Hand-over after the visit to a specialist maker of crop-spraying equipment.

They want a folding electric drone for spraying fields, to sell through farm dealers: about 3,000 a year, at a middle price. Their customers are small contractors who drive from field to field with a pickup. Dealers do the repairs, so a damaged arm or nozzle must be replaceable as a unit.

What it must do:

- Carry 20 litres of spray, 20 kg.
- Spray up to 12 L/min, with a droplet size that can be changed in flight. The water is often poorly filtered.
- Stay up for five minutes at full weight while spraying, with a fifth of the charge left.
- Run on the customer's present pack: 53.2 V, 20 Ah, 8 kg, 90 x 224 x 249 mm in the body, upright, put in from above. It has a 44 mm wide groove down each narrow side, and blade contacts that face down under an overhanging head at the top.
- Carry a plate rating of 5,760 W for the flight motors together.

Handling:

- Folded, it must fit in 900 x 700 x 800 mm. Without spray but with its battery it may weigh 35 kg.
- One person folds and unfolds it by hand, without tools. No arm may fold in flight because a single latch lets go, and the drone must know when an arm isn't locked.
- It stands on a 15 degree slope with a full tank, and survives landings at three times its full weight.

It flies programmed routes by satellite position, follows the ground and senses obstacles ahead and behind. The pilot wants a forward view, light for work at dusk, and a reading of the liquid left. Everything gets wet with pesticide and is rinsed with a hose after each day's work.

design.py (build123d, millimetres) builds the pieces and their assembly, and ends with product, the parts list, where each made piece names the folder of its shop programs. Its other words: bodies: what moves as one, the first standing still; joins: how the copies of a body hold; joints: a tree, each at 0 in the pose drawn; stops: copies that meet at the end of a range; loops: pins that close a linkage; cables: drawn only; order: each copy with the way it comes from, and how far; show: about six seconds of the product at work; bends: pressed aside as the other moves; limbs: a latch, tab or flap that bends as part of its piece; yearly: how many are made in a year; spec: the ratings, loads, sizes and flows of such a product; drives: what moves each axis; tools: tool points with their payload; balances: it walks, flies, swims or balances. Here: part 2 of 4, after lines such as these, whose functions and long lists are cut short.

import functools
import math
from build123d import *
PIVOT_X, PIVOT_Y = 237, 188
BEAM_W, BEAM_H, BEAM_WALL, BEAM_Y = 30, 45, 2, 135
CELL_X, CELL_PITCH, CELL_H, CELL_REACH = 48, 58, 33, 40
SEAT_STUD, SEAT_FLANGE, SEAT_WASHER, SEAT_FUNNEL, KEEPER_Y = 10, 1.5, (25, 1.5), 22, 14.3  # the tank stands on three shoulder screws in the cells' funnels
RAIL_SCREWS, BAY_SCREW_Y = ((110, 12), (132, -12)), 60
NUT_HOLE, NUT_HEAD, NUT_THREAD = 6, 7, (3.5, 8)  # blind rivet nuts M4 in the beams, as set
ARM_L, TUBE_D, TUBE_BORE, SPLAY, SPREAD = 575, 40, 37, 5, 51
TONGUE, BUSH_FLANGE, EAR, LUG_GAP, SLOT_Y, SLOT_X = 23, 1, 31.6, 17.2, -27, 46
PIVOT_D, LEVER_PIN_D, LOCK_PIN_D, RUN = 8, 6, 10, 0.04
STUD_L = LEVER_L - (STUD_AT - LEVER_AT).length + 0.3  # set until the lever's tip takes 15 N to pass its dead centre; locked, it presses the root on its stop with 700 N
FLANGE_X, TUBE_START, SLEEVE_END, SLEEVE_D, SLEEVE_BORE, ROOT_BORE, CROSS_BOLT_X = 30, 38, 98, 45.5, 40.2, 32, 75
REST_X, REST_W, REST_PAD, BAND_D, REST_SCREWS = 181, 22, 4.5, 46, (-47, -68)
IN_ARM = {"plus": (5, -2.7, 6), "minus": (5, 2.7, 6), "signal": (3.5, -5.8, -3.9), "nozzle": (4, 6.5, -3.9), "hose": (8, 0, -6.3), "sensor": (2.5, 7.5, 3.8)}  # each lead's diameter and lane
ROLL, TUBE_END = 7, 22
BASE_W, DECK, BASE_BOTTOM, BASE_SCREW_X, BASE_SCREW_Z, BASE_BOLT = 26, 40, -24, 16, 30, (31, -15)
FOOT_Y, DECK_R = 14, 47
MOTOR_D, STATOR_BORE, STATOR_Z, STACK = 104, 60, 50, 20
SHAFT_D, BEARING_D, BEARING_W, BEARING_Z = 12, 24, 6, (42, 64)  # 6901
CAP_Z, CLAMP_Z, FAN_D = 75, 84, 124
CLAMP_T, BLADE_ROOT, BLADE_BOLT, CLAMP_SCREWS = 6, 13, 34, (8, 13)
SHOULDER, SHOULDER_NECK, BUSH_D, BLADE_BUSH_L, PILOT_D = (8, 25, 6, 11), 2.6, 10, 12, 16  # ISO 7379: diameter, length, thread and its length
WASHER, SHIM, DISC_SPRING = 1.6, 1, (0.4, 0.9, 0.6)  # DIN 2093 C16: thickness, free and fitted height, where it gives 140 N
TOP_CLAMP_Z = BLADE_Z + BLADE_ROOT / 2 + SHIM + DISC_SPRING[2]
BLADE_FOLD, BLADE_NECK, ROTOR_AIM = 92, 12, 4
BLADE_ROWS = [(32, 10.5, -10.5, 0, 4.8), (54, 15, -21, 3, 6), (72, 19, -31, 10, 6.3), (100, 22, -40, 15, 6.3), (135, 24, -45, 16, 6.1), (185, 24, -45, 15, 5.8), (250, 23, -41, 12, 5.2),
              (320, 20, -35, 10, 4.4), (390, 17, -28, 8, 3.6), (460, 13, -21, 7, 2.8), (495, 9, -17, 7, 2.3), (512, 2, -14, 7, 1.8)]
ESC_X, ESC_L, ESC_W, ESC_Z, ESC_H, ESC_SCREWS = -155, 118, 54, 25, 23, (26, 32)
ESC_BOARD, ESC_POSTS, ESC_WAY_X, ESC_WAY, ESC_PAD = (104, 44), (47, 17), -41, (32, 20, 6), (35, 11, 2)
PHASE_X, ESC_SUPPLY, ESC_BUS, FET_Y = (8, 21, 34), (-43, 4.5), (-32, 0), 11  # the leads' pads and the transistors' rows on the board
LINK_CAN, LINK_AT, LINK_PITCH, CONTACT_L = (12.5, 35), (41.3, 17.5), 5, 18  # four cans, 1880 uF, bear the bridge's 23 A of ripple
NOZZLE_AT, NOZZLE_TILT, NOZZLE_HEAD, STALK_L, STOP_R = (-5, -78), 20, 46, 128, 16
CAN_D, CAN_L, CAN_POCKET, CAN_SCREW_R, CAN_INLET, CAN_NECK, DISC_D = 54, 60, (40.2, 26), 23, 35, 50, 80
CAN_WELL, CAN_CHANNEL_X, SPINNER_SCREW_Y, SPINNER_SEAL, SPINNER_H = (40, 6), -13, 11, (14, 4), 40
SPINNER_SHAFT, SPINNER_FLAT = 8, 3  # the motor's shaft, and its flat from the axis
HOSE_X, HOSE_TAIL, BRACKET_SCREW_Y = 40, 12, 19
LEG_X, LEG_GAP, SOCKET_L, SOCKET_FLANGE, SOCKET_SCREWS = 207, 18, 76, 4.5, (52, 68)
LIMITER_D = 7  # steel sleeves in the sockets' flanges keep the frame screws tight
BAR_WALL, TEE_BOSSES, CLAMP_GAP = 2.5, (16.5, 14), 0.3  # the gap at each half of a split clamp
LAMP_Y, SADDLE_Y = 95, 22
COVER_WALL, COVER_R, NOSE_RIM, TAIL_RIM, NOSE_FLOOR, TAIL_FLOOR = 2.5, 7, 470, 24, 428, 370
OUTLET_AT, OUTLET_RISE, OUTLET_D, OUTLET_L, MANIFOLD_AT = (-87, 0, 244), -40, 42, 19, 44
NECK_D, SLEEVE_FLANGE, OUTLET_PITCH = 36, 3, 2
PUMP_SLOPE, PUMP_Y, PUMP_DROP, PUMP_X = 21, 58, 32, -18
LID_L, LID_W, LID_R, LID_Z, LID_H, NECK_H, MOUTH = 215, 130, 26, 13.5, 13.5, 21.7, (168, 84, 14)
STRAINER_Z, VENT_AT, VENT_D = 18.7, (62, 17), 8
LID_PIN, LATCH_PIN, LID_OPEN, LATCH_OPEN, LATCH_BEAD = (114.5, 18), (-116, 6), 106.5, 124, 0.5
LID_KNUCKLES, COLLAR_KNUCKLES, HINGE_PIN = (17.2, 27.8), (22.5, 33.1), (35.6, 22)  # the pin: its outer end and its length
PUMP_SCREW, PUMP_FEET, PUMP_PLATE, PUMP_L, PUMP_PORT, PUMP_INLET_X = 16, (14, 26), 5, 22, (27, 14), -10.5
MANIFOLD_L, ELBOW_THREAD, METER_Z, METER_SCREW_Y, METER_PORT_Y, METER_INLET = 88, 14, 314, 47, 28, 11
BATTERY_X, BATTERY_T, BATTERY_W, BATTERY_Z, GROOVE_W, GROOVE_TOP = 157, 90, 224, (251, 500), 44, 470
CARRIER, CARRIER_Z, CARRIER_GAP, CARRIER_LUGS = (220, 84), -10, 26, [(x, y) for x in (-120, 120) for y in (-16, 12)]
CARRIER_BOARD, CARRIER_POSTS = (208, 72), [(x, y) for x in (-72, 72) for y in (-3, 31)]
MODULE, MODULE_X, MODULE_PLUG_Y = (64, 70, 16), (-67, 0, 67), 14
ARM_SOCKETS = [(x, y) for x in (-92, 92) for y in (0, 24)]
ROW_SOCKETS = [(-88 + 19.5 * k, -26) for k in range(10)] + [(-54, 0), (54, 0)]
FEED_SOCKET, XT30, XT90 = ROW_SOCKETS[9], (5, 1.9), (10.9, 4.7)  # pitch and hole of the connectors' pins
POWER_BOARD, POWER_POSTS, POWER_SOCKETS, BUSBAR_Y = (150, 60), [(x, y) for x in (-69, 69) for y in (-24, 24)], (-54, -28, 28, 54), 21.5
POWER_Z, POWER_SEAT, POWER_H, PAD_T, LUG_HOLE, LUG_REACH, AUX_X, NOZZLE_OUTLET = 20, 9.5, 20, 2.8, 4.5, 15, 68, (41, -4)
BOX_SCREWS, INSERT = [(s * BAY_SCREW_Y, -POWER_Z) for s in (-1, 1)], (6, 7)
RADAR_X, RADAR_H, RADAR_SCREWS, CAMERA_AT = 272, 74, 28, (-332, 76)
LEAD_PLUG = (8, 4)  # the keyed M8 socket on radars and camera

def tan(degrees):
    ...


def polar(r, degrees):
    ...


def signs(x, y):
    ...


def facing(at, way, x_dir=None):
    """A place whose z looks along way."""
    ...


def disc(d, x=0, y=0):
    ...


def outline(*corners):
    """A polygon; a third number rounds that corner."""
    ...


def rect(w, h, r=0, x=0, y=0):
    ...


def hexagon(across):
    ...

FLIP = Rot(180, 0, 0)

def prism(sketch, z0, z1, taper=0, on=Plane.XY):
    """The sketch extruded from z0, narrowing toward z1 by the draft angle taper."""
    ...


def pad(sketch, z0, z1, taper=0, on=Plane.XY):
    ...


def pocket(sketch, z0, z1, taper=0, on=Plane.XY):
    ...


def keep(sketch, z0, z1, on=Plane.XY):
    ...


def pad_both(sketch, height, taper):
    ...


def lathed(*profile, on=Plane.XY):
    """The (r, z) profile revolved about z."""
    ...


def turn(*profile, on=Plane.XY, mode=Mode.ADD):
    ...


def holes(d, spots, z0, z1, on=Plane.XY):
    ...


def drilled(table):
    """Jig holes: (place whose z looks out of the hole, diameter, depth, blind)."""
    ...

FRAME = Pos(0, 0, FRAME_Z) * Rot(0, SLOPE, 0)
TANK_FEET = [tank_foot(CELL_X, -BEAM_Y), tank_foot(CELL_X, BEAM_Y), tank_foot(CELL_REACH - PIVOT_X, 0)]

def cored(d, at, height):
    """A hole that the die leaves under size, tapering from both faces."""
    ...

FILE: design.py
LONG_PIN, SHORT_PIN, STUD_THREAD, STUD_HEX, STUD_END, STUD_TAIL = 23, 20, 5, 7, 9, 4
STUD_PITCH = {LONG_PIN: 0.8, SHORT_PIN: 0.5}  # a turn of the stud sets the lock by 0.3 mm


def make_lock_pin(length=LONG_PIN):
    r, h = (LOCK_PIN_D - RUN) / 2, length / 2
    with BuildPart() as pin:
        turn((0, -h), (r - 0.5, -h), (r, 0.5 - h), (r, h - 0.5), (r - 0.5, h), (0, h))
        holes(STUD_THREAD, [(0, 0)], -6, 6, on=Plane.YZ)
    return pin.part


def make_lock_stud():
    r, h = STUD_THREAD / 2, STUD_L / 2 + STUD_TAIL
    with BuildPart() as stud:
        turn((0, -h), (r - 0.6, -h), (r, 0.6 - h), (r, h - 0.6), (r - 0.6, h), (0, h))
        pad(hexagon(STUD_HEX), STUD_END - STUD_L / 2, STUD_L / 2 - STUD_END)
    return stud.part


def make_cable_clamp():
    """Slit: it is opened round the threaded leads and pushed into the root's mouth"""
    r = ROOT_BORE / 2 + 0.6
    with BuildPart() as clamp:
        turn((0, -3.5), (r - 1, -3.5), (r, -2), (r, 2), (r - 1, 3.5), (0, 3.5))
        for d, *spot in IN_ARM.values():
            holes(d, [spot], -4, 4)
        for slit in (rect(1, 26, 0, 0, 7), rect(4, 2, 0, 0, 6), rect(12, 1.6, 0, 0.3, -4.4), rect(4, 1, 0, 5.5, 4.4)):
            pocket(slit, -4, 4)
    return clamp.part


def make_tube_band():
    with BuildPart() as band:
        turn((TUBE_D / 2, 0), (BAND_D / 2, 0), (BAND_D / 2, REST_W), (TUBE_D / 2, REST_W))
        turn((0, 20.5), (9.5, 20.5), (9, 25, 1), (4.5, 25), (4, 26.5, 0.8), (0, 26.5), on=facing((0, 0, REST_W / 2), (1, 0, 0)))  # button on its outer side
    return band.part


# ---------------------------------------------------------------- motor set
def base_outline(inset=0):
    x0, x1, y0, y1 = -26 + inset, 53 - inset, BASE_BOTTOM + inset, DECK - inset
    return outline((x0, y0, 4.5 - inset), (x1, y0, 5 - inset), (x1, 14, 8), (x1 - 9, y1, 5 - inset), (x0, y1, 4.5 - inset))


def base_holes(side):
    return [(facing((x, BASE_BOTTOM + 0.2, side * BRACKET_SCREW_Y), (0, -1, 0)), 2.3, 12, True) for x in (-BASE_SCREW_X, BASE_SCREW_X)]


def base_moulding(side=1):
    screws, inner = [(x, BASE_SCREW_Z) for x in (-BASE_SCREW_X, BASE_SCREW_X)], BASE_W - 3
    with BuildPart() as base:
        pad(base_outline(), 0, BASE_W, 0.55)
        pocket(base_outline(3), 0, inner, 0.55)
        for x in (-BASE_SCREW_X, BASE_SCREW_X):
            pad(rect(5, 44.5, 0, x, -0.75), inner + 0.5, 0, 0.55)
            pad(rect(6.1, 13, 0, x, BASE_BOTTOM + 7.5), inner + 0.5, 14, 0.55)
        for spot in screws:
            pad(disc(9, *spot), inner + 0.5, FOOT_Y, 0.55)
        pad(disc(9, *BASE_BOLT), inner + 0.5, 0, 0.55)
        pad(rect(3.4, 5, 0, BASE_BOLT[0], BASE_BOTTOM + 4), inner + 0.5, 0, 0.55)
        pad(disc(10), inner + 0.5, 17, 0.55)  # round the bolt that keys it to the tube
        holes(TUBE_D, [(0, 0)], -30, TUBE_END + 0.2, on=Plane.YZ)
        pocket(disc(4.3), BASE_W, 17, 0.55)
        pocket(rect(42.8, 8, 0, 0, DECK - 1.5), 0, FOOT_Y + 0.2, 0.55)
        holes(12, [(HOSE_X, 0)], 19, 26, on=Plane.XZ)
        pocket(rect(4.4, 8, 0, HOSE_X, BASE_BOTTOM + 1), 0, 11, 0.55)
        for spot in screws + [BASE_BOLT]:
            pocket(disc(4.8, *spot), BASE_W, 0, 0.55)
        for panel in (rect(20, 24, 2, 0, 20), rect(34, 11, 2, -2, -12), rect(4, 34, 1, 43, 4)):
            pocket(panel, BASE_W, BASE_W - 1.4, 3)
        split(bisect_by=Plane.XY.offset(CLAMP_GAP))
        if side < 0:
            mirror(about=Plane.XY, mode=Mode.REPLACE)
    return base.part


def make_motor_base(side=1):
    with BuildPart() as base:
        add(base_moulding(side))
        drilled(base_holes(side))
    return base.part


def sector(r0, r1, half):
    return outline((*polar(r0, -half), 1.5), (*polar(r1, -half), 1.5), (*polar(r1, 0), 10), (*polar(r1, half), 1.5), (*polar(r0, half), 1.5))


CARRIER_TAPS = [facing((x, s * FOOT_Y, BASE_SCREW_Z), (0, s, 0)) for x, s in signs(BASE_SCREW_X, 1)]
SEAT_TOP, SPACER_L = BEARING_Z[1] + BEARING_W, BEARING_Z[1] - BEARING_Z[0] - BEARING_W
BEARING_SEAT = BEARING_D + 0.02  # for retaining compound: a press fit would come loose in the hot aluminium


def carrier_casting():
    with BuildPart() as carrier:
        turn((11.8, DECK + 0.8), (12.6, DECK), (DECK_R, DECK), (DECK_R - 0.1, DECK + 3.5), (32.2, DECK + 3.5), (32, STATOR_Z), (29.95, STATOR_Z), (29.75, STATOR_Z + STACK), (27.2, STATOR_Z + STACK), (26.7, DECK + 3.5),
             (16.4, DECK + 3.5), (16, SEAT_TOP + 1.5), (10, SEAT_TOP + 1.5), (10, SEAT_TOP), (11.52, SEAT_TOP))
        with PolarLocations(0, 6, 30):
            pad(rect(13, 3.2, 0, 21.5), DECK + 3, 62, 1)
        with PolarLocations(0, 6):
            pocket(sector(35.5, 44, 20), DECK + 3.5, DECK - 1, 2)
        for s in (-1, 1):
            for x in (-BASE_SCREW_X, BASE_SCREW_X):
                pad(rect(10, 6.4, 1.5, x, s * (FOOT_Y - 3.2)), DECK, 23, 0.8)
    return carrier.part


def make_stator_carrier():
    with BuildPart() as carrier:
        add(carrier_casting())
        holes(BEARING_SEAT, [(0, 0)], 20, SEAT_TOP)
        drilled([(place, 4, 8) for place in CARRIER_TAPS])
    return carrier.part


RING_BORE, CAP_SPIGOT, CAP_BOSS = 100.6, 100.5, 44


def cap_casting(stock=0.4):
    with BuildPart() as cap:
        turn((5.6, SEAT_TOP), (7.75, SEAT_TOP), (7.9, CAP_Z - 2), (11, CAP_Z), (47.5, CAP_Z), (47.6, CAP_Z - 2.5), (CAP_SPIGOT / 2 + stock, CAP_Z - 2.5), (CAP_SPIGOT / 2 + stock, CAP_Z),
             (MOTOR_D / 2, CAP_Z), (MOTOR_D / 2 - 0.06, CAP_Z + 3.5), (CAP_BOSS / 2 + 0.15, CAP_Z + 3.5), (CAP_BOSS / 2, CLAMP_Z), (8.2, CLAMP_Z), (8.15, CLAMP_Z - 2), (5.8, CLAMP_Z - 2))
        with PolarLocations(0, 6, 30):  # the hub's bosses stand in two of these windows
            pocket(sector(27, 45, 20), CAP_Z + 3.5, CAP_Z - 1, 2)
    return cap.part


def make_rotor_cap():
    with BuildPart() as cap:
        add(cap_casting(0))
        holes(SHAFT_D, [(0, 0)], 60, 90)
        holes(4, signs(*CLAMP_SCREWS), 60, 90)
    return cap.part


SHAFT_L = CLAMP_Z - 2 - BEARING_Z[0] - 0.3
SHAFT_PROFILE = [(5.5, -SHAFT_L), (SHAFT_D / 2, 0.5 - SHAFT_L), (SHAFT_D / 2, -11.8), (SHAFT_D / 2 + 0.015, -11.3), (SHAFT_D / 2 + 0.015, 0), (PILOT_D / 2 - 0.01, 0), (PILOT_D / 2 - 0.01, 4.1), (PILOT_D / 2 - 0.61, 4.7)]  # its head centres the propeller
SHAFT_TAP = (6, 5, 15, 18)


def make_motor_shaft():
    thread, drill, tapped, deep = SHAFT_TAP
    with BuildPart() as shaft:
        turn((0, deep + 0.3 * drill - SHAFT_L), (drill / 2, deep - SHAFT_L), (drill / 2, tapped - SHAFT_L), (thread / 2, tapped - SHAFT_L), (thread / 2, -SHAFT_L), *SHAFT_PROFILE, (0, SHAFT_PROFILE[-1][1]))
    return shaft.part


def make_motor_fan():
    with BuildPart() as fan:
        turn((22.4, CLAMP_Z), (FAN_D / 2, CLAMP_Z), (FAN_D / 2, CLAMP_Z - 2.2), (24.6, CLAMP_Z - 2.2), (24.5, CAP_Z + 3.5), (22.4, CAP_Z + 3.5))
        with PolarLocations(0, 18):
            pad(rect(26, 1.6, 0, 48), CLAMP_Z - 2, CAP_Z + 3.5)
            pad(rect(8, 1.6, 0, 57), CLAMP_Z - 2, CAP_Z + 1)
        with PolarLocations(0, 6):
            pad(outline(polar(61.6, -20), polar(61.9, -7), polar(61.9, 7), polar(61.6, 20), polar(59.8, 20), polar(60.1, 7), polar(60.1, -7), polar(59.8, -20)), CLAMP_Z - 2, CAP_Z + 2)
        holes(BOLT_BOSS[0] + 4, BLADE_BOLTS, CAP_Z, CLAMP_Z - 2.2)
        holes(BOLT_BOSS[0] + 0.4, BLADE_BOLTS, CAP_Z, CLAMP_Z)
    return fan.part


def clamp_outline():
    end = BLADE_BOLT + 11
    return outline((15, -22, 8), (15, 22, 8), (11, BLADE_BOLT - 6), (11, end, 10), (-11, end, 10), (-11, BLADE_BOLT - 6), (-15, 22, 8), (-15, -22, 8), (-11, 6 - BLADE_BOLT), (-11, -end, 10), (11, -end, 10), (11, 6 - BLADE_BOLT))


BLADE_BOLTS, BOLT_BOSS, BOLT_SINK = [(0, -BLADE_BOLT), (0, BLADE_BOLT)], (13, 8), 1  # the bosses under the hub also key the fan
SHOULDER_SEAT = TOP_CLAMP_Z - CLAMP_Z + CLAMP_T - BOLT_SINK + 0.1 - SHOULDER[1]  # the shoulder is borne by hub and clamp, and its head stays clear
POST_Y = BLADE_BOLT - BLADE_NECK / polar(1, BLADE_FOLD - 90)[0] - 14 * tan(BLADE_FOLD - 90)  # the blades fold against the post


def hub_casting():
    top = TOP_CLAMP_Z - CLAMP_Z
    with BuildPart() as hub:
        pad(clamp_outline(), 0, CLAMP_T, 2)
        pad(rect(28.3, 2 * POST_Y + 0.3, 0), CLAMP_T, top, 1)
        pocket(rect(21, PILOT_D + 1.8, 2), top, 3, 2)
        pocket(disc(PILOT_D - 0.6), 0, 3, 2)
        pocket(rect(6, 35, 2), top, 3, 2)
        for spot in signs(*CLAMP_SCREWS):
            pocket(disc(5, *spot), top, 0, 0.6)
        for spot in BLADE_BOLTS:
            pad(disc(BOLT_BOSS[0], *spot), 0, -BOLT_BOSS[1], 2)
            pocket(disc(4.6, *spot), CLAMP_T, -BOLT_BOSS[1], 2)
    return hub.part


def make_blade_hub():
    with BuildPart() as hub:
        add(hub_casting())
        holes(SHOULDER[2], BLADE_BOLTS, -BOLT_BOSS[1], CLAMP_T)
        holes(SHOULDER[0], BLADE_BOLTS, SHOULDER_SEAT, CLAMP_T)
        holes(PILOT_D, [(0, 0)], 0, 3)
    return hub.part


def clamp_casting():
    with BuildPart() as clamp:
        pad(clamp_outline(), 0, CLAMP_T, 2)
        pocket(rect(20, 14, 3), CLAMP_T, 3, 5)
        for d, spot in [(4.8, spot) for spot in signs(*CLAMP_SCREWS)] + [(SHOULDER[0] - 0.6, spot) for spot in BLADE_BOLTS]:
            pocket(disc(d, *spot), 0, CLAMP_T, 1.5)
        for spot in BLADE_BOLTS:
            pocket(disc(15, *spot), CLAMP_T, CLAMP_T - BOLT_SINK, 5)
    return clamp.part


def make_blade_clamp():
    with BuildPart() as clamp:
        add(clamp_casting())
        holes(SHOULDER[0], BLADE_BOLTS, 0, CLAMP_T)
    return clamp.part


def aerofoil(x, lead, trail, pitch, thick):
    shape = ((0, 0), (0.06, 0.55), (0.28, 1), (0.6, 0.78), (1, 0))

    def skin(share, way):
        return [Vector(x, y := lead + s * (trail - lead), y * tan(pitch) + way * (0.55 - 0.2 * s + share * f * (thick - 1))) for s, f in shape]

    upper = min(0.75, 0.42 + x / 300)  # the neck has no camber
    top, under = skin(upper, 1), skin(1 - upper, -1)
    steps = [s for s, _ in shape]
    return Face(Wire([Edge.make_spline(top, parameters=steps), Edge.make_line(top[-1], under[-1]), Edge.make_spline(under, parameters=steps), Edge.make_line(under[0], top[0])]))


def blade_moulding(spin=1):
    """The root's two rims run on into the aerofoil until that is 50 mm wide: the neck bears 30 MPa in hover and 45 at full thrust."""
    half, neck = BLADE_ROOT / 2, BLADE_NECK
    with BuildPart() as blade:
        pad_both(outline((-neck, -neck, 11.5), (76, -neck, 3), (76, 4, 3), (58, neck, 3), (-neck, neck, 11.5)), half, 1)
        keep(outline((-15, -half), (34, -half), (62, -1), (77, -1), (77, 0.5), (34, half), (-15, half)), -20, 20, on=Plane.XZ)
        loft([aerofoil(*row) for row in BLADE_ROWS])
        for z in (half, -half):
            pocket(outline((-9.3, -9.3, 9), (56, -9.3, 3), (56, 9.3, 3), (-9.3, 9.3, 9)), z, math.copysign(2.6, z), 1)  # cored root
        pad_both(disc(15.6), half, 1)
        cored(BUSH_D - 0.4, (0, 0), half)
        if spin < 0:
            mirror(about=Plane.XZ, mode=Mode.REPLACE)
    return blade.part


def make_blade(spin=1):
    with BuildPart() as blade:
        add(blade_moulding(spin))
        holes(BUSH_D, [(0, 0)], -BLADE_ROOT, BLADE_ROOT)
    return blade.part


ESC_FLOOR, ESC_BOARD_Z, PHASE_Y, PHASE_Z = ESC_Z - 3, ESC_Z + ESC_H - 7, (0, -8, 8), ESC_Z + 4
PAD_SPOTS, PAD_FACE = [(PHASE_X[1] - 1.5, s * (FET_Y + 0.5)) for s in (-1, 1)], ESC_BOARD_Z + 3.4


def esc_lugs(z0, z1):
    for x, y in signs(*ESC_SCREWS):
        pad(rect(10, 12, 3.5, x, y - math.copysign(1.5, y)), z0, z1, 1)


def make_controller_case():
    top = ESC_Z + ESC_H
    with BuildPart() as case:
        pad(rect(ESC_L, ESC_W, 5), ESC_Z, top, 1.5)
        esc_lugs(ESC_Z, ESC_Z + 6)
        for k in range(10):
            pad(rect(2.4, ESC_W - 6, 0, 5 + 5.4 * k), top - 1, top + 4, 3)
        for k in range(-3, 4):
            pad(rect(40, 2.4, 0, -19, 7.4 * k), top - 1, top + 5, 3)
        pad(rect(13, 40, 3, -49), top - 1, top + 6, 3)
        pocket(rect(ESC_L - 5, ESC_W - 5, 2.5), ESC_Z, top - 2, 1.5)  # 3.4 mm over the board's solder joints
        pocket(rect(8, 35, 1.5, -49), top - 3, top + 3, 3)
        for spot in PAD_SPOTS:
            pad(rect(ESC_PAD[0] + 3, ESC_PAD[1] + 3, 1.5, *spot), top - 1.5, PAD_FACE - 0.8, 2)
            pocket(rect(ESC_PAD[0] + 0.3, ESC_PAD[1] + 0.3, 0, *spot), PAD_FACE - 0.8, PAD_FACE, 3)  # the thermal pad's nest
        for s in (-1, 1):
            pocket(disc(3.6, -53, s * 23), top, top - 0.8, 5)
            pad(disc(5, 55, s * 22.5), top - 1, top + 4.5, 3)
        pocket(rect(8, 24, 0, ESC_L / 2 - 1), ESC_Z, PHASE_Z + 3.5, 2)
        holes(4, signs(*ESC_SCREWS), ESC_Z - 1, ESC_Z + 7)
    return case.part


def make_controller_floor():
    with BuildPart() as floor:
        for x in (-ESC_SCREWS[0] + 6, ESC_SCREWS[0] - 6):
            pad(rect(3.4, 32, 0, x), ESC_FLOOR, 12, 1)
        holes(TUBE_D, [(0, 0)], -40, 40, on=Plane.YZ)
        pad(rect(ESC_L, ESC_W, 5), ESC_FLOOR, ESC_Z)
        esc_lugs(ESC_FLOOR, ESC_Z)
        for spot in signs(*ESC_POSTS):
            pad(disc(5.5, *spot), ESC_Z, ESC_BOARD_Z, 1)
            pad(disc(2.9, *spot), ESC_BOARD_Z, ESC_BOARD_Z + 1.4)
        pad(rect(*[v - 0.1 for v in ESC_WAY], ESC_WAY_X), ESC_FLOOR, 17, 0.55)  # spigot that keys it to the tube
        pocket(rect(ESC_WAY[0] - 3, ESC_WAY[1] - 3, ESC_WAY[2] - 1.5, ESC_WAY_X), ESC_Z + 1, 16, 0.55)
        holes(4, signs(*ESC_SCREWS), ESC_FLOOR - 1, ESC_Z + 1)
    return floor.part


def make_lead_seal():
    with BuildPart() as seal:
        pad(rect(24, 8), 0, 3)
        pad(rect(27, 9.5, 0, 0, 0.75), 0, -1.5)
        pad(rect(25, 8.3, 0, 0, 0.15), 3, 4.2)
        holes(4, [(y, 0) for y in PHASE_Y], -2, 5)
    return seal.part


STRAP_TOP = ESC_FLOOR - 0.6


def strap_room():
    return prism(outline((-20.25, STRAP_TOP + 1), (-19.81, -20, 19.95), (19.81, -20, 19.95), (20.25, STRAP_TOP + 1)), -40, 40, 0, Plane.YZ)


def make_controller_strap():
    with BuildPart() as strap:
        pad(outline((-23.8, STRAP_TOP), (-23, -23, 22.5), (23, -23, 22.5), (23.8, STRAP_TOP)), -32, 32, on=Plane.YZ)
        keep(outline((-32, STRAP_TOP), (-21, -24), (21, -24), (32, STRAP_TOP)), -40, 40, on=Plane.XZ)
        pocket(outline((-7.6, -25), (-7, 12, 6.5), (7, 12, 6.5), (7.6, -25)), -40, 40, on=Plane.XZ)
        pad(rect(64.4, 2 * ESC_SCREWS[1] + 9, 4), STRAP_TOP, STRAP_TOP - 4)
        for spot in signs(*ESC_SCREWS):
            pad(disc(7.4, *spot), STRAP_TOP - 3, STRAP_TOP - 10, 1)
        add(strap_room(), mode=Mode.SUBTRACT)
        for spot in signs(*ESC_SCREWS):
            pocket(disc(2.9, *spot), STRAP_TOP, 0, 0.55)
    return strap.part


def board(size, spots, d):
    with BuildPart() as part:
        pad(rect(*size, 2), 0, 1.6)
        holes(d, spots, -1, 3)
    return part.part


def make_controller_board():
    with BuildPart() as part:
        add(board(ESC_BOARD, signs(*ESC_POSTS), 3.2))
        holes(3.7, [(x, 0) for x in PHASE_X] + [(ESC_SUPPLY[0], s * ESC_SUPPLY[1]) for s in (-1, 1)], -1, 3)
        holes(1, [(x, y + s * LINK_PITCH / 2) for x, y in signs(*LINK_AT) for s in (-1, 1)], -1, 3)
    return part.part


# ---------------------------------------------------------------- nozzle
BRACKET_TOP = BASE_BOTTOM - NOZZLE_AT[1]
BRACKET_HOLES = [facing((NOZZLE_AT[0] + x, BRACKET_TOP - 4.3, z), (0, -1, 0)) for x, z in signs(BASE_SCREW_X, BRACKET_SCREW_Y)]


def nozzle_bracket_moulding():
    x, r = NOZZLE_AT[0], NOZZLE_HEAD / 2
    with BuildPart() as bracket:
        pad(outline((x - 25, BRACKET_TOP - 1), (-r + 0.5, 4), (r - 0.5, 4), (x + 25, BRACKET_TOP - 1)), 0, 12, 1)
        pad_both(rect(51, 4.5, 0, x, BRACKET_TOP - 2.25), 24, 0.52)
        for rib in (((18.4, 28), (21.1, 28), (19.9, 51), (17.1, 51)), ((-22.9, 28), (-26, 28), (-29.5, 51), (-26.9, 51))):
            pad(outline(*rib), 0, -13, 0.6)
        pad(disc(NOZZLE_HEAD), 0, 14, 1)
        pocket(outline((x - 21.5, BRACKET_TOP - 4.5), (-19.8, 11.5), (-8, 22), (8, 22), (19.3, 12), (x + 22, BRACKET_TOP - 4.5)), 0, 9, 1)
        pocket(disc(NOZZLE_HEAD - 8), 14, 4.5, 2)
        pad(disc(14), 4, 7, 1)
        pad(disc(4, 0, STOP_R), 0, -3.5)
        holes(6.4, [(0, 0)], -1, 8)
    return bracket.part


def make_nozzle_bracket():
    with BuildPart() as bracket:
        add(nozzle_bracket_moulding())
        drilled([(place, 3.3, 6) for place in BRACKET_HOLES])
    return bracket.part


STALK_DOWN = facing((0, 0, 0), (0, -1, 0), (1, 0, 0))
CAN_SCREWS = [polar(CAN_SCREW_R, 45 + 90 * k) for k in range(4)]
STALK_HOLES = [(STALK_DOWN * Pos(*spot, STALK_L), 3.4, 5) for spot in CAN_SCREWS] + [(facing((-16.5, -38, 0), (-1, 0, 0)), 5, 5)]


def stalk_core():
    return lathed((0, 27), (12.8, 28), (13.6, 98), (17, STALK_L), (30, STALK_L), (30, STALK_L + 1), (0, STALK_L + 1), on=STALK_DOWN)


def stalk_moulding():
    with BuildSketch() as way:
        SlotArc(Edge.make_circle(STOP_R, start_angle=90 - NOZZLE_TILT, end_angle=90 + NOZZLE_TILT), 4.1)
    with BuildPart() as stalk:
        pad_both(rect(60, 8.28, 0, 0, -STALK_L), 30, 0.55)
        keep(disc(CAN_D), 0, STALK_L, on=STALK_DOWN)
        turn((0, 23.4), (16.5, 25, 2), (16.5, 98), (20, STALK_L - 3), (0, STALK_L - 3), on=STALK_DOWN)
        pad(disc(NOZZLE_HEAD), 0, -14, 1)
        pad(rect(29, 20, 0, 0, -17), 0, -13.5, 1)
        pocket(disc(NOZZLE_HEAD - 6), -14, -4, 1)
        pocket(rect(23, 14, 0, 0, -17), -14, -4, 1)
        pad(disc(17), -3, -10, 1)
        pocket(hexagon(10.3), -10, -4.5)
        add(stalk_core(), mode=Mode.SUBTRACT)
        pocket(way.face(), 1, -5)
        holes(6.4, [(0, 0)], -6, 1)
    return stalk.part


def make_nozzle_stalk():
    with BuildPart() as stalk:
        add(stalk_moulding())
        drilled(STALK_HOLES)
    return stalk.part


CAN_PORT = facing((-CAN_D / 2, 0, -CAN_INLET), (-1, 0, 0))
CAN_OUTSIDE = [(CAN_D / 2 - 0.5, 0), (CAN_D / 2, -0.5), (CAN_D / 2, 6.5 - CAN_L), (CAN_NECK / 2, 6 - CAN_L), (CAN_NECK / 2, 0.4 - CAN_L), (CAN_NECK / 2 - 0.4, -CAN_L)]
CAN_FLOOR, CAN_SHAFT_D, CAN_GROOVE = CAN_WELL[1] - CAN_L, SPINNER_SHAFT + 1, (49, 3, 6)  # groove: diameter, from, to


def make_nozzle_can():
    (d, deep), (seal, seat) = CAN_POCKET, SPINNER_SEAL
    with BuildPart() as can:
        turn(*CAN_OUTSIDE, (CAN_WELL[0] / 2, -CAN_L), (CAN_WELL[0] / 2, CAN_FLOOR), (CAN_SHAFT_D / 2, CAN_FLOOR), (CAN_SHAFT_D / 2, -deep - seat), (seal / 2, -deep - seat), (seal / 2, -deep), (d / 2, -deep), (d / 2, 0))
        groove, low, high = CAN_GROOVE
        turn((groove / 2, low), (CAN_NECK / 2, low), (CAN_NECK / 2, high), (groove / 2, high), on=Pos(0, 0, -CAN_L), mode=Mode.SUBTRACT)
        holes(3.4, [(0, -SPINNER_SCREW_Y), (0, SPINNER_SCREW_Y)], -CAN_L, -deep)
        drilled([(Pos(*spot, 0), 3, 8) for spot in CAN_SCREWS] + [(Pos(*spot, 0), 2.5, 11, True) for spot in CAN_SCREWS])
        drilled([(CAN_PORT, 10, 9), (CAN_PORT, 8.5, 17, True), (Pos(CAN_CHANNEL_X, 0, CAN_FLOOR) * FLIP, 5, -CAN_FLOOR - CAN_INLET, True)])
    return can.part


def make_nozzle_guard():
    with BuildPart() as guard:
        turn((CAN_NECK / 2 - 0.45, 6), (CAN_NECK / 2 + 1.7, 6), (CAN_NECK / 2 + 2.2, 0.5), (DISC_D / 2 - 0.1, -5), (DISC_D / 2, -8), (DISC_D / 2 - 2, -8), (DISC_D / 2 - 2.1, -6.4), (CAN_NECK / 2 + 1.5, -1.5), (CAN_NECK / 2 + 0.1, 1),
             (CAN_NECK / 2 + 0.05, 3.1), (CAN_NECK / 2 - 0.4, 3.1))
    return guard.part


DISC_Z = -CAN_L - 21


def d_shape(d, flat):
    with BuildSketch() as sketch:
        Circle(d / 2)
        split(bisect_by=Plane.YZ.offset(flat), keep=Keep.BOTTOM)
    return sketch.face()


def make_nozzle_disc():
    with BuildPart() as spinner:
        turn((0, 0), (DISC_D / 2, 0), (DISC_D / 2 - 0.05, 2.4), (6.4, 2.4), (6.2, 12), (0, 12))
        with PolarLocations(0, 48):
            pad(rect(2.4, 3.5, 0, DISC_D / 2 - 1.6), 2, 11.5, 1)
        with PolarLocations(0, 12, 5):
            pad(rect(24, 1.4, 0, 21), 2, 5)
        pocket(d_shape(SPINNER_SHAFT + 0.05, SPINNER_FLAT + 0.03), 12, 6)
        holes(3.3, [(0, 0)], -1, 7)
    return spinner.part


# ---------------------------------------------------------------- lids, outlet and pumps
def mouth(grow):
    return rect(MOUTH[0] + 2 * grow, MOUTH[1] + 2 * grow, MOUTH[2] + grow)


HINGE_HOLES = [facing((LID_PIN[0], s * HINGE_PIN[0], LID_PIN[1]), (0, s, 0)) for s in (-1, 1)]
COLLAR_PINS = [(place, 18) for place in HINGE_HOLES] + [(facing((LATCH_PIN[0], -18, LATCH_PIN[1]), (0, -1, 0)), 37)]


def collar_moulding():
    deck = LID_Z - 0.5
    with BuildPart() as collar:
        pad(rect(LID_L, LID_W, LID_R), 0, deck, 1)
        for s in (-1, 1):
            for y in COLLAR_KNUCKLES:
                pad(rect(12, 5, 0, LID_PIN[0] - 4.5, s * y), 0, deck, 0.55)
                pad(rect(9.4, 5, 0, LID_PIN[0], s * y), 0, LID_PIN[1] + 4.5, 0.55)
            pad(rect(16, 5, 0, LATCH_PIN[0] + 3, s * 15.3), 0, LATCH_PIN[1] + 5, 0.55)
        pocket(rect(LID_L - 6, LID_W - 6, LID_R - 3), 0, deck - 3, 1)
        pad(mouth(3.4), deck - 2, 0, 1)
        pad(mouth(5), deck - 2, NECK_H, 1)
        pocket(mouth(0), 0, NECK_H, 0.6)
        pocket(mouth(2.4), NECK_H, STRAINER_Z, 1)
    return collar.part


def make_tank_collar():
    with BuildPart() as collar:
        add(collar_moulding())
        drilled([(place, 3.9, depth) for place, depth in COLLAR_PINS])
    return collar.part


LID_TOP, LID_HOLES, LID_TAB = LID_Z + LID_H, [(place * Pos(0, 0, -5), 4.2, 18) for place in HINGE_HOLES], 16


def lid_moulding():
    with BuildPart() as lid:
        pad(rect(LID_L, LID_W, LID_R), LID_Z, LID_TOP, 2)
        fillet(lid.edges().group_by(Axis.Z)[-1], 3)
        for y in [s * y for s in (-1, 1) for y in LID_KNUCKLES]:
            pad(rect(19, 5, 0, LID_PIN[0] + 0.5, y), LID_Z, LID_PIN[1] + 4.5, 0.55)
        pad(rect(13, 24, 0, LATCH_PIN[0] + 4.5), LID_Z, LATCH_PIN[1] + LID_TAB, 0.55)
        pocket(outline((-3, -2.2), (0, 0.8), (-3, 0.8)), -13, 13, on=Pos(LATCH_PIN[0], 0, LATCH_PIN[1] + LID_TAB) * Plane.XZ.location)  # lead-in for the latch
        pocket(outline((1, 0.1), (1.8, -LATCH_BEAD - 0.1), (2.5, -LATCH_BEAD - 0.1), (3.7, 0.1)), -13, 13, on=Pos(LATCH_PIN[0], 0, LATCH_PIN[1] + LID_TAB) * Plane.XZ.location)  # the gasket keeps its bead in this groove
        pocket(rect(7, 19, 1, LATCH_PIN[0] + 4), LID_Z, LATCH_PIN[1] + LID_TAB - 2.5, 1)
        pocket(rect(LID_L - 5, LID_W - 5, LID_R - 2.5), LID_Z, LID_TOP - 2.5, 2)
        pad(mouth(-4.45), LID_TOP - 2, LID_TOP - 7, 0.55)
        pocket(mouth(-6), LID_TOP - 7, LID_TOP - 2.5, 1)
        for y in (-17, 17):
            pad(rect(154, 27, 7, 0, y), LID_TOP - 2, LID_TOP - 7, 10)
            pocket(rect(150, 23, 5, 0, y), LID_TOP, LID_TOP - 4.5, 10)
        holes(VENT_D, [VENT_AT], LID_Z, LID_TOP)
    return lid.part


def make_tank_lid():
    with BuildPart() as lid:
        add(lid_moulding())
        drilled(LID_HOLES)
    return lid.part


GASKET_T, GASKET_GROW = 4, (6, -4.9)  # closed-cell EPDM, stretched over the lid's rib and squeezed 30% on the neck's rim


def make_lid_gasket():
    with BuildPart() as gasket:
        pad(mouth(GASKET_GROW[0]), 0, GASKET_T)
        pocket(mouth(GASKET_GROW[1]), 0, GASKET_T)
    return gasket.part


def make_lid_latch():
    with BuildPart() as latch:
        pad_both(outline((0, -3), (-6.5, -3, 2), (-6.5, LID_TAB + 1), (-11, LID_TAB + 9), (-9, LID_TAB + 10), (-5, LID_TAB + 3), (5.5, LID_TAB + 3, 0.8), (5.5, LID_TAB + 1.3), (2.4, LID_TAB - LATCH_BEAD), (1.8, LID_TAB - LATCH_BEAD), (1.2, LID_TAB), (-3.5, LID_TAB), (-3.5, 4), (0, 3)), 12, 0.55)
        pad_both(disc(9), 12, 0.55)
        for z in (12, -12):
            pocket(disc(4.45), z, 0, 0.55)
    return latch.part


def make_strainer():
    with BuildPart() as strainer:
        pad(mouth(-0.8), 2, -40, 4)
        pad(mouth(2), 0, 2)
        pocket(mouth(-2.8), 2, -38, 4)
        with GridLocations(6, 32, 23, 2):
            pocket(rect(2, 26), -41, -37)  # slots for the mesh
    return strainer.part


NUT_Z, TAIL_Z = 9, OUTLET_L + 2


def make_outlet_sleeve(stock=0):
    r = OUTLET_D / 2  # M42 x 2
    with BuildPart() as sleeve:
        turn((NECK_D / 2 + 0.17, 2.5), (NECK_D / 2 + 2.5, 0), (r + 2.5, 0), (r + 2.5, SLEEVE_FLANGE), (r + 2 * stock, SLEEVE_FLANGE), (r + stock, OUTLET_L), (NECK_D / 2, OUTLET_L))
    return sleeve.part


def ring_nut_moulding(bore=OUTLET_D - 2):
    with BuildPart() as nut:
        turn((bore / 2, NUT_Z), (24.6, NUT_Z), (24.3, TAIL_Z + 6), (11.6, TAIL_Z + 6), (11.6, TAIL_Z + 3), (19.6, TAIL_Z + 3), (19.7, TAIL_Z - 0.5), (bore / 2 - 0.15, TAIL_Z - 0.5))
        with PolarLocations(0, 16):
            pad(rect(4, 4, 0.8, 24.4), NUT_Z, TAIL_Z + 5, 1)
    return nut.part


def make_ring_nut():
    with BuildPart() as nut:
        add(ring_nut_moulding())
        holes(OUTLET_D, [(0, 0)], 0, TAIL_Z - 0.5)  # M42 x 2
    return nut.part


def make_outlet_tail():
    with BuildPart() as tail:
        turn((8.3, TAIL_Z), (18.1, TAIL_Z), (18.2, OUTLET_L), (19.5, OUTLET_L), (19.4, TAIL_Z + 3), (11, TAIL_Z + 3), (10.85, MANIFOLD_AT - 10), (8.15, MANIFOLD_AT - 10))
    return tail.part


MANIFOLD_PORTS = [facing((s * MANIFOLD_L / 2, 0, 0), (s, 0, 0)) for s in (-1, 1)]


def manifold_cores():
    end = MANIFOLD_L / 2
    return [lathed((0, 0), (5.7, 0), (6.15, s * end), (13, s * end), (13, s * (end + 1)), (0, s * (end + 1)), on=Plane.YZ) for s in (1, -1)]


def manifold_moulding():
    with BuildPart() as manifold:
        pad(disc(20), -MANIFOLD_L / 2, MANIFOLD_L / 2, on=Plane.YZ)
        turn((0, 0), (10.4, 0), (10.2, 5), (0, 10.3))
        turn((0, 0), (13.9, 0), (13.7, -16), (0, -16))
        turn((0, -2), (8, -4), (8.15, -10), (10.85, -10), (10.95, -16), (0, -16), mode=Mode.SUBTRACT)
        add(manifold_cores(), mode=Mode.SUBTRACT)
    return manifold.part


def make_manifold():
    with BuildPart() as manifold:
        add(manifold_moulding())
        drilled([(port, ELBOW_THREAD, 11) for port in MANIFOLD_PORTS] + [(port, 12.5, 16, True) for port in MANIFOLD_PORTS])
    return manifold.part


PUMP_OUT = facing((PUMP_PORT[0], 0, PUMP_PORT[1]), (1, 0, 0))
PUMP_BORE, PUMP_CAM, PUMP_TOP, VANE_D = 30.2, 1.7, PUMP_PLATE + PUMP_L, 31.6
IMPELLER_L, IMPELLER_HEX, IMPELLER_HUB, VANE_T = PUMP_L - 4, 9, 17, 2.8
HUB_PLAY = 0.1  # at each end of the rigid hub; the rubber wipes both ends of the chamber


def pump_port_core():
    return lathed((0, -17), (6, -17), (6.2, 0), (16, 0), (16, 1), (0, 1), on=PUMP_OUT)


def pump_chamber():
    """The cam, between outlet and inlet, keeps its full height over one pitch of the vanes."""
    r = PUMP_BORE / 2 - PUMP_CAM
    ramp = r / polar(1, 40)[0]
    with BuildSketch() as chamber:
        add(outline(polar(ramp, 160), (0, r / polar(1, 30)[0], r), polar(ramp, 20), (17, -17), (-17, -17)))
        Circle(PUMP_BORE / 2, mode=Mode.INTERSECT)
    return prism(chamber.face(), PUMP_PLATE, PUMP_TOP - 4, 0.55)

def pump_housing_moulding():
    with BuildPart() as housing:
        pad(disc(38), PUMP_PLATE, PUMP_TOP, 1)
        pad(rect(41, 41, 5), PUMP_PLATE, PUMP_PLATE + 4)
        pad(outline((-9.7, PUMP_PLATE), (9.7, PUMP_PLATE), (9.5, PUMP_PORT[1] + 9.6, 9.4), (-9.5, PUMP_PORT[1] + 9.6, 9.4)), 10, PUMP_PORT[0], on=Plane.YZ)
        turn((0, PUMP_TOP - 1), (6, PUMP_TOP - 1), (5.7, PUMP_TOP + 9.5), (5.9, PUMP_TOP + 10.5), (5.3, PUMP_TOP + 14), (0, PUMP_TOP + 14), on=Pos(PUMP_INLET_X, 0, 0))  # suction tail with a bead
        add([pump_chamber(), pump_port_core()], mode=Mode.SUBTRACT)
        pocket(disc(8.6, PUMP_INLET_X), PUMP_TOP - 5, PUMP_TOP + 14, 0.55)
        holes(3.4, signs(PUMP_SCREW, PUMP_SCREW), 0, PUMP_PLATE + 5)
    return housing.part


def make_pump_housing():
    with BuildPart() as housing:
        add(pump_housing_moulding())
        drilled([(PUMP_OUT, ELBOW_THREAD, 16)])
    return housing.part


PUMP_FOOT_HOLES = [facing((s * PUMP_FEET[1], PUMP_DROP - 5, -PUMP_FEET[0]), (0, -1, 0)) for s in (-1, 1)]


def pump_plate_moulding():
    top = PUMP_DROP - 1
    with BuildPart() as plate:
        pad(outline((-21, -21, 5), (21, -21, 5), (21, 14), (32, top - 5), (32, top), (-32, top), (-32, top - 5), (-21, 14)), PUMP_PLATE, 0)
        pad(rect(64, 4.3, 0, 0, top - 2), 1, -21, 0.52)
        turn((15.9, PUMP_PLATE), (15.9, PUMP_PLATE - 1.15), (18, PUMP_PLATE - 1.15), (18, PUMP_PLATE), mode=Mode.SUBTRACT)
        holes(14, [(0, 0)], 0, 4)
        holes(6.6, [(0, 0)], 0, PUMP_PLATE)
        holes(3.4, signs(PUMP_SCREW, PUMP_SCREW), -1, PUMP_PLATE + 1)
    return plate.part


def make_pump_plate():
    with BuildPart() as plate:
        add(pump_plate_moulding())
        drilled([(place, 4.5, 6) for place in PUMP_FOOT_HOLES])
    return plate.part


def make_impeller():
    """As moulded: the bore folds each vane in by 0.7 mm, so that it seals 1.2 bar, and the cam by 2.4 mm."""
    with BuildPart() as impeller:
        pad(disc(IMPELLER_HUB), 0, IMPELLER_L)
        with PolarLocations(0, 6):
            pad(rect(VANE_D / 3, VANE_T, 1.3, VANE_D / 3), 0, IMPELLER_L)
        pocket(hexagon(IMPELLER_HEX), 0, IMPELLER_L)
    return impeller.part


def make_impeller_hub():
    with BuildPart() as hub:
        pad(hexagon(IMPELLER_HEX + 0.4), 0, IMPELLER_L - 2 * HUB_PLAY, 0.52)
        pocket(d_shape(6.36, 2.68), 0, IMPELLER_L, 0.52)
    return hub.part


# ---------------------------------------------------------------- avionics and power
HAT_T, HAT_X, HAT_Y, HAT_TIP = 2, 106, (-34, 10), 127
CARRIER_DEEP, CARRIER_SEAT, SHROUD_H, LATCH_Z, PLUG_H = 16, 7, 16, 12.5, 26
CASE_GASKET, CASE_GAP, MODULE_RING = (1.5, 4), 1, 36  # closed-cell EPDM: thickness and width, and the gap that it is squeezed to


def make_carrier_bracket():
    z0, z1, t = COVER_WALL, CARRIER_GAP, HAT_T
    half = [(HAT_X, z0, 2 * t), (HAT_X, z1 - t, t), (HAT_TIP, z1 - t), (HAT_TIP, z1), (HAT_X - t, z1, 2 * t), (HAT_X - t, z0 + t, t)]
    with BuildPart() as bracket:
        pad(outline(*half, *[(-c[0], *c[1:]) for c in half[::-1]]), -HAT_Y[1], -HAT_Y[0], on=Plane.XZ)
        holes(4.5, [(-BAY_SCREW_Y, 0), (BAY_SCREW_Y, 0)], 0, 10)
        holes(5.4, [(x, y + CARRIER_Z) for x, y in CARRIER_LUGS], 10, 30)  # for clinch nuts M4
    return bracket.part


def module_screws():
    return [(x + s * 24, s * -27) for x in MODULE_X for s in (-1, 1)]


def make_carrier_housing():
    with BuildPart() as housing:
        pad(rect(*CARRIER, 8), CARRIER_DEEP - CASE_GAP, 0, 0.6)
        pad(rect(2 * HAT_TIP, 44, 6, 0, -2), 0, 3)
        pocket(rect(CARRIER[0] - 5, CARRIER[1] - 5, 5.5), CARRIER_DEEP, 2.5, 0.6)
        for spot in CARRIER_POSTS:
            pad(disc(6.4, *spot), 2, CARRIER_SEAT, 1)
        holes(2.4, CARRIER_POSTS, 0.8, CARRIER_SEAT)
        for x in MODULE_X:
            pocket(rect(34, 9, 1, x, MODULE_PLUG_Y), -1, 3)
        holes(3.4, module_screws(), -1, 3)
        holes(4.5, CARRIER_LUGS, -1, 4)
    return housing.part


RTK_AT, RTK_SCREW, FACE_SEAT = (0, 6), 24, 1.3
PLUG_NOSE = CARRIER_SEAT + 1.6 - CARRIER_DEEP - 2.5  # from the face down to the board


def socket_place(spot):
    """Turned so that each plug's latch lies in the open."""
    return Pos(*spot, 0) * Rot(0, 0, 180 if (spot[0] < 0 if spot in ARM_SOCKETS else spot[1] == 0) else 0)


def keyed(w, h, corner):
    return outline((-w / 2, -h / 2), (w / 2, -h / 2), (w / 2, h / 2), (corner - w / 2, h / 2), (-w / 2, h / 2 - corner))


ARM_LATCH, ROUND_LATCH = facing((10.5, 0, LATCH_Z), (1, 0, 0), (0, 1, 0)), facing((0, -8.25, LATCH_Z), (0, -1, 0), (1, 0, 0))
LATCH_HOLES = [(socket_place(spot) * (ARM_LATCH if spot in ARM_SOCKETS else ROUND_LATCH), 3, 3) for spot in ARM_SOCKETS + ROW_SOCKETS]


def carrier_face_moulding():
    drop = CARRIER_SEAT + 1.6 - CARRIER_DEEP
    with BuildPart() as face:
        pad(rect(*CARRIER, 8), 0, 2.5)
        for spot in CARRIER_POSTS:
            pad(disc(6.4, *spot), 0, drop, 1)
        for spot in ARM_SOCKETS:
            pad(rect(21, 21, 4, *spot), 2, SHROUD_H, 0.6)
            pocket(rect(17, 17, 2, *spot), SHROUD_H, 2.5, 0.6)
            pocket(keyed(14, 10, 3), -1, 3, on=socket_place(spot))
        for spot in ROW_SOCKETS:
            pad(disc(16.5, *spot), 2, SHROUD_H, 0.6)
            pocket(disc(13, *spot), SHROUD_H, 2.5, 0.6)
            pocket(keyed(6, 11, 1.8) if spot == FEED_SOCKET else d_shape(11, 4.5), -1, 3, on=socket_place(spot))
        holes(3.3, CARRIER_POSTS, drop - 1, 3)
        holes(5.8, CARRIER_POSTS, FACE_SEAT, 3)
        holes(3.4, [(RTK_AT[0] + s * RTK_SCREW, RTK_AT[1]) for s in (-1, 1)], -1, 3)
        pocket(rect(20, 8, 1, *RTK_AT), -1, 3)
    return face.part


def make_carrier_face():
    with BuildPart() as face:
        add(carrier_face_moulding())
        drilled(LATCH_HOLES)
    return face.part


def case_rim(inset):
    return CARRIER[0] - 2 * inset, CARRIER[1] - 2 * inset, 8 - inset


def make_carrier_gasket():
    with BuildPart() as gasket:
        pad(rect(*case_rim(0)), 0, CASE_GASKET[0])
        pocket(rect(*case_rim(CASE_GASKET[1])), 0, CASE_GASKET[0])
    return gasket.part


def make_carrier_board():
    with BuildPart() as part:
        add(board(CARRIER_BOARD, CARRIER_POSTS, 3.2))
        holes(XT30[1], [(FEED_SOCKET[0], FEED_SOCKET[1] + s * XT30[0] / 2) for s in (-1, 1)], -1, 3)
    return part.part


def power_room():
    return prism(rect(POWER_BOARD[0] + 5, POWER_BOARD[1] + 5, 3.5), POWER_H, 2.5, 1)


def power_bosses():
    return [prism(disc(6.4, *spot), 2, POWER_SEAT, 1) for spot in POWER_POSTS] + [prism(disc(11, *spot), 2, INSERT[1] + 2, 1) for spot in BOX_SCREWS]


def make_power_box():
    with BuildPart() as box:
        pad(rect(POWER_BOARD[0] + 10, POWER_BOARD[1] + 10, 6), POWER_H, 0, 1)
        add(power_room(), mode=Mode.SUBTRACT)
        add(power_bosses())
        holes(2.4, POWER_POSTS, 0.8, POWER_SEAT)
        holes(INSERT[0], BOX_SCREWS, 0, INSERT[1] + 0.3)
    return box.part


def make_power_board():
    with BuildPart() as part:
        add(board(POWER_BOARD, POWER_POSTS, 3.2))
        holes(LUG_HOLE, [(0, -BUSBAR_Y), (0, BUSBAR_Y)], -1, 3)
        holes(XT90[1], [(x, s * XT90[0] / 2) for x in POWER_SOCKETS for s in (-1, 1)], -1, 3)
    return part.part


BUSBAR, LUG_T, LUG_H = (120, 14, 5), 2.5, 18


def make_busbar():
    with BuildPart() as bar:
        pad(rect(*BUSBAR[:2], 2), 0, BUSBAR[2])
        holes(6, [(0, 0)], 0, BUSBAR[2])  # for a clinch stud M6
    return bar.part


# ---------------------------------------------------------------- bought parts
HEADS = {("ISO7380", 3): (5.7, 1.65), ("ISO7380", 4): (7.6, 2.2), ("ISO7380", 5): (9.5, 2.75), ("ISO7380", 6): (10.5, 3.3),
         ("ISO4762", 3): (5.5, 3), ("ISO4762", 4): (7, 4), ("TAPPING", 2.9): (5.5, 2.4), ("TAPPING", 3.5): (6.6, 2.9)}


def make_screw(standard, d, length):
    head, high = HEADS[standard, d]
    crown = [(head / 2, high - 0.3), (head / 2 - 0.3, high)] if standard == "ISO4762" else [(head / 2, 0.3 * high), (0.4 * head, 0.75 * high), (0.25 * head, high)]
    with BuildPart() as screw:
        turn((0, -length), (0.4 * d, -length), (d / 2, 0.12 * d - length), (d / 2, 0), (head / 2, 0), *crown, (0, high))
        pocket(hexagon(0.6 * d), high + 1, 0.45 * high)
    return screw.part


def make_shoulder_screw(length):
    """ISO 7379, on the end of its shoulder."""
    (d, _, thread, reach), neck = SHOULDER, SHOULDER_NECK
    r = d / 2 - 0.01
    with BuildPart() as screw:
        turn((0, -reach), (thread / 2 - 0.6, -reach), (thread / 2, 0.6 - reach), (thread / 2, -neck), (2.3, -neck), (2.3, 0), (r - 0.25, 0), (r, 0.25), (r, length), (6.5, length), (6.5, length + 5), (6, length + 5.5), (0, length + 5.5))
        pocket(hexagon(4), length + 6, length + 2.2)
    return screw.part


def make_disc_spring():
    """Unloaded: the clamp presses it down by 0.3 mm."""
    thick, free, _ = DISC_SPRING
    with BuildPart() as spring:
        turn((8, 0), (8, thick), (4.1, free), (4.1, free - thick))
    return spring.part


def make_pivot_bush():
    r = BUSH_D / 2
    with BuildPart() as bush:
        turn((PIVOT_D / 2, -6.5), (r - 0.2, -6.5), (r, -5.9), (r, 0), (7.5, 0), (7.5, BUSH_FLANGE - 0.5), (7, BUSH_FLANGE), (PIVOT_D / 2, BUSH_FLANGE, 0.9))
    return bush.part


def make_nut(d):
    across, high = {4: (7, 5), 6: (10, 5.2)}[d]
    with BuildPart() as nut:
        pad(hexagon(across), 0, 0.8 * d if d == 4 else high)
        pad(disc(across - 0.4), 0, high)
        holes(d, [(0, 0)], -1, high + 1)
    return nut.part


def make_ring(bore, outside, thick):
    with BuildPart() as ring:
        turn((bore / 2, 0), (outside / 2, 0), (outside / 2, thick), (bore / 2, thick))
    return ring.part


def make_rod(d, length):
    with BuildPart() as rod:
        turn((0, 0), (d / 2 - 0.2, 0), (d / 2, 0.2), (d / 2, length - 0.2), (d / 2 - 0.2, length), (0, length))
    return rod.part


def make_o_ring(bore):
    with BuildPart() as ring:
        Torus(bore / 2 + 0.75, 0.75)
    return ring.part


def make_grommet():
    with BuildPart() as grommet:
        turn((10, -2), (15, -2, 1), (15, 0), (12.5, 0), (12.5, COVER_WALL), (15, COVER_WALL), (15, COVER_WALL + 2, 1), (10, COVER_WALL + 2))
    return grommet.part


def make_rivet_nut():
    with BuildPart() as nut:
        turn((2, 0), (5, 0), (5, -1), (3.5, -1), (3.5, -14), (0, -14), (0, -13), (2, -13), on=Pos(0, 0, 1))
    return nut.part


def make_seat_nut():
    with BuildPart() as nut:
        turn((3, SEAT_FLANGE), (7, SEAT_FLANGE), (7, 0), (4.5, 0), (4.5, -16), (0, -16), (0, -14.5), (3, -14.5))
    return nut.part


def make_beam_nut():
    (neck, length), r = NUT_THREAD, NUT_HOLE / 2
    with BuildPart() as nut:
        turn((2.35, 0), (NUT_HEAD / 2, 0), (r, r - NUT_HEAD / 2), (r, 0.4 - length), (r - 0.4, -length), (2, -length), (2, -neck), (2.35, -neck))  # its folded collar is left off
    return nut.part


def make_flange_sleeve():
    """Its seam closes as it goes in, which takes up the scatter of the hole."""
    with BuildPart() as sleeve:
        add(make_ring(5.4, LIMITER_D + 0.08, SOCKET_FLANGE))
        pocket(rect(LIMITER_D, 0.4, 0, LIMITER_D / 2), 0, SOCKET_FLANGE)
    return sleeve.part


def make_insert():
    d, length = INSERT
    with BuildPart() as insert:
        turn((2.5, -length), (d / 2, -length), (d / 2, 0), (2.5, 0))
    return insert.part


def make_clinch_nut():
    with BuildPart() as nut:
        turn((2, -0.9), (2.7, -0.9), (2.7, 0), (3.95, 0), (3.95, 2), (2, 2))
    return nut.part


def make_arm_tube(side=1):
    rolled = Pos(ARM_L, 0, 0) * Rot(side * ROLL, 0, 0)
    with BuildPart() as tube:
        turn((TUBE_BORE / 2, TUBE_START), (TUBE_D / 2, TUBE_START), (TUBE_D / 2, ARM_L + TUBE_END), (TUBE_BORE / 2, ARM_L + TUBE_END), on=Plane.YZ)
        holes(4.5, [(CROSS_BOLT_X, 0)], -25, 25, on=Plane.XZ)
        holes(4.1, [(0, 0)], -25, 25, on=rolled * Rot(90, 0, 0))
        pocket(rect(*ESC_WAY, ESC_X + ESC_WAY_X), 10, 25, on=rolled)
    return tube.part


def make_stator():
    with BuildPart() as stator:
        turn((STATOR_BORE / 2, 0), (34, 0), (34, STACK), (STATOR_BORE / 2, STACK))
        with PolarLocations(0, 36):
            pad(outline((33, -1.5), (46.5, -1.5), (46.5, -3.4), (47.85, -3.4), (47.85, 3.4), (46.5, 3.4), (46.5, 1.5), (33, 1.5)), 0, STACK)
    return stator.part


def make_winding():
    with BuildPart() as winding:
        with PolarLocations(0, 36):
            pad(outline((-2.8, -2.6), (2.8, -2.6), (2.8, STACK + 2.2), (-2.8, STACK + 2.2)), 35, 46, on=Plane.YZ)
        turn((35, -3.4), (41, -3.4), (41, -2), (35, -2))
        with PolarLocations(0, 36):
            pocket(rect(14, 3, 0, 40), 0, STACK)
    return winding.part


def make_magnet_ring():
    with BuildPart() as ring:
        turn((RING_BORE / 2, -3), (MOTOR_D / 2, -3), (MOTOR_D / 2, CAP_Z - STATOR_Z), (RING_BORE / 2, CAP_Z - STATOR_Z))
        with PolarLocations(0, 40):
            pad(rect(2.1, 6, 0, 49.5), 0, STACK)
    return ring.part


def make_link_capacitor():
    """From the board's face, between its leads, which are bent so that the can lies on the controller's floor."""
    d, length = LINK_CAN
    axis = ESC_BOARD_Z - ESC_Z - d / 2
    with BuildPart() as can:
        turn((0, 3), (d / 2, 3, 0.8), (d / 2, 3 + length, 0.8), (0, 3 + length), on=facing((0, 0, axis), (1, 0, 0)))
        for s in (-1, 1):
            pad(disc(0.8, 0, s * LINK_PITCH / 2), -3, axis + 0.5)
            pad(disc(0.7, s * LINK_PITCH / 2, axis), 0, 4, on=Plane.YZ)
    return can.part


def make_supply_contact():
    with BuildPart() as contact:
        turn((0, -2.6), (1.75, -2.6), (1.75, 0), (3.75, 0), (3.75, CONTACT_L - 2), (3, CONTACT_L), (0, CONTACT_L))
    return contact.part


def make_block(w, h, r, thick):
    with BuildPart() as block:
        pad(rect(w, h, r), 0, thick)
    return block.part


def cell_top(foot):
    return (FRAME.inverse() * foot).position.Z - BEAM_H / 2 - SEAT_WASHER[1]


KEEPER = Pos(0, 0, cell_top(TANK_FEET[0]) - SEAT_STUD + 2.3) * facing((0, KEEPER_Y, 0), (0, 1, 0))  # 0.3 mm over the stud's head, so that it takes no weight


def make_load_cell(reach=0):
    top, seat, deep = cell_top(TANK_FEET[-1 if reach else 0]), Pos(0, -reach, 0), SEAT_STUD + 6.5
    with BuildPart() as cell:
        pad(rect(CELL_PITCH + 12, 26, 4), 0, 4)
        pad(rect(46, 26, 3), 4, top - 12)
        pad(rect(48, 2 * KEEPER_Y + reach, 3, 0, -reach / 2), top - 12, top)
        pad(disc(20), top - 1, top - deep - 2, on=seat)
        turn((0, top), (SEAT_FUNNEL / 2, top), (6.75, top - 4.25), (6.75, top - deep), (0, top - deep), on=seat, mode=Mode.SUBTRACT)
        holes(4.5, [(-CELL_PITCH / 2, 0), (CELL_PITCH / 2, 0)], -1, 5)
        if not reach:
            holes(4, [(0, 0)], -KEEPER_Y, 0, on=KEEPER)
    return cell.part


SOCKET_TOP = 478


def make_battery():
    x, (z0, z1), y = BATTERY_T / 2, BATTERY_Z, BATTERY_W / 2
    with BuildPart() as battery:
        pad(rect(BATTERY_T, BATTERY_W, 4), z0, z1)
        for s in (-1, 1):
            pocket(rect(GROOVE_W, 14.8, 0, 0, s * y), z0, GROOVE_TOP)
            for k in range(6):
                pocket(rect(6, 170, 2, s * x), z0 + 22 + 34 * k, z0 + 44 + 34 * k)
        pocket(rect(GROOVE_W, 300), z0, z0 + 5)
        pocket(rect(BATTERY_T - 16, BATTERY_W - 40, 8), z1, z1 - 16)
        pad(rect(22, BATTERY_W - 36), z1 - 6, z1 + 4)  # handle
        pad(rect(38, 84, 5, x + 5), SOCKET_TOP, z1 + 7)  # head with the switch and the blade contacts
        pad(rect(6, 56, 2.5, x + 13), SOCKET_TOP - 10, SOCKET_TOP)
        pad(rect(6, 56, 2.5, x + 13), SOCKET_TOP - 10, SOCKET_TOP - 12, 35)
        holes(12, [(x + 5, 0)], z1 + 6, z1 + 8)
    return battery.part


BATTERY_SOCKET = FRAME * Pos(PIVOT_X, 0, BEAM_H / 2)


def make_battery_socket():
    upright = BATTERY_SOCKET.inverse() * Pos(BATTERY_X + BATTERY_T / 2 + 13, 0, 0)
    with BuildPart() as socket:
        pad(rect(20, 76, 3), 450, SOCKET_TOP, on=upright)
        pad(rect(12, 40, 2, 8), 436, 455, on=upright)
        split(bisect_by=Plane.XY)
        pad(rect(26, CELL_PITCH + 14, 3), 0, 4)
        pocket(rect(7.6, 57.6, 1), SOCKET_TOP, SOCKET_TOP - 13, on=upright)  # its contacts float by 0.8 mm, and the rails leave 0.2
        pocket(rect(11.6, 61.6, 3), SOCKET_TOP, SOCKET_TOP - 3, 35, on=upright)
        holes(4.5, [(0, -CELL_PITCH / 2), (0, CELL_PITCH / 2)], -1, 5)
    return socket.part


def make_radar():
    with BuildPart() as radar:
        pad(rect(94, 76, 6, 0, 9), 0, 8)
        pad(rect(88, 70, 6, 0, 9), 8, 13, 15)
        pad(disc(LEAD_PLUG[0]), 0, -LEAD_PLUG[1])
        holes(4, [(-RADAR_SCREWS, 0), (RADAR_SCREWS, 0)], 0, 8)
    return radar.part


def make_ground_radar():
    with BuildPart() as radar:
        pad(rect(76, 68, 6), 0, -11, 8)
        pad(disc(LEAD_PLUG[0], -24), 0, LEAD_PLUG[1])
        holes(4, [(0, -SADDLE_Y), (0, SADDLE_Y)], 0, -9.5)
    return radar.part
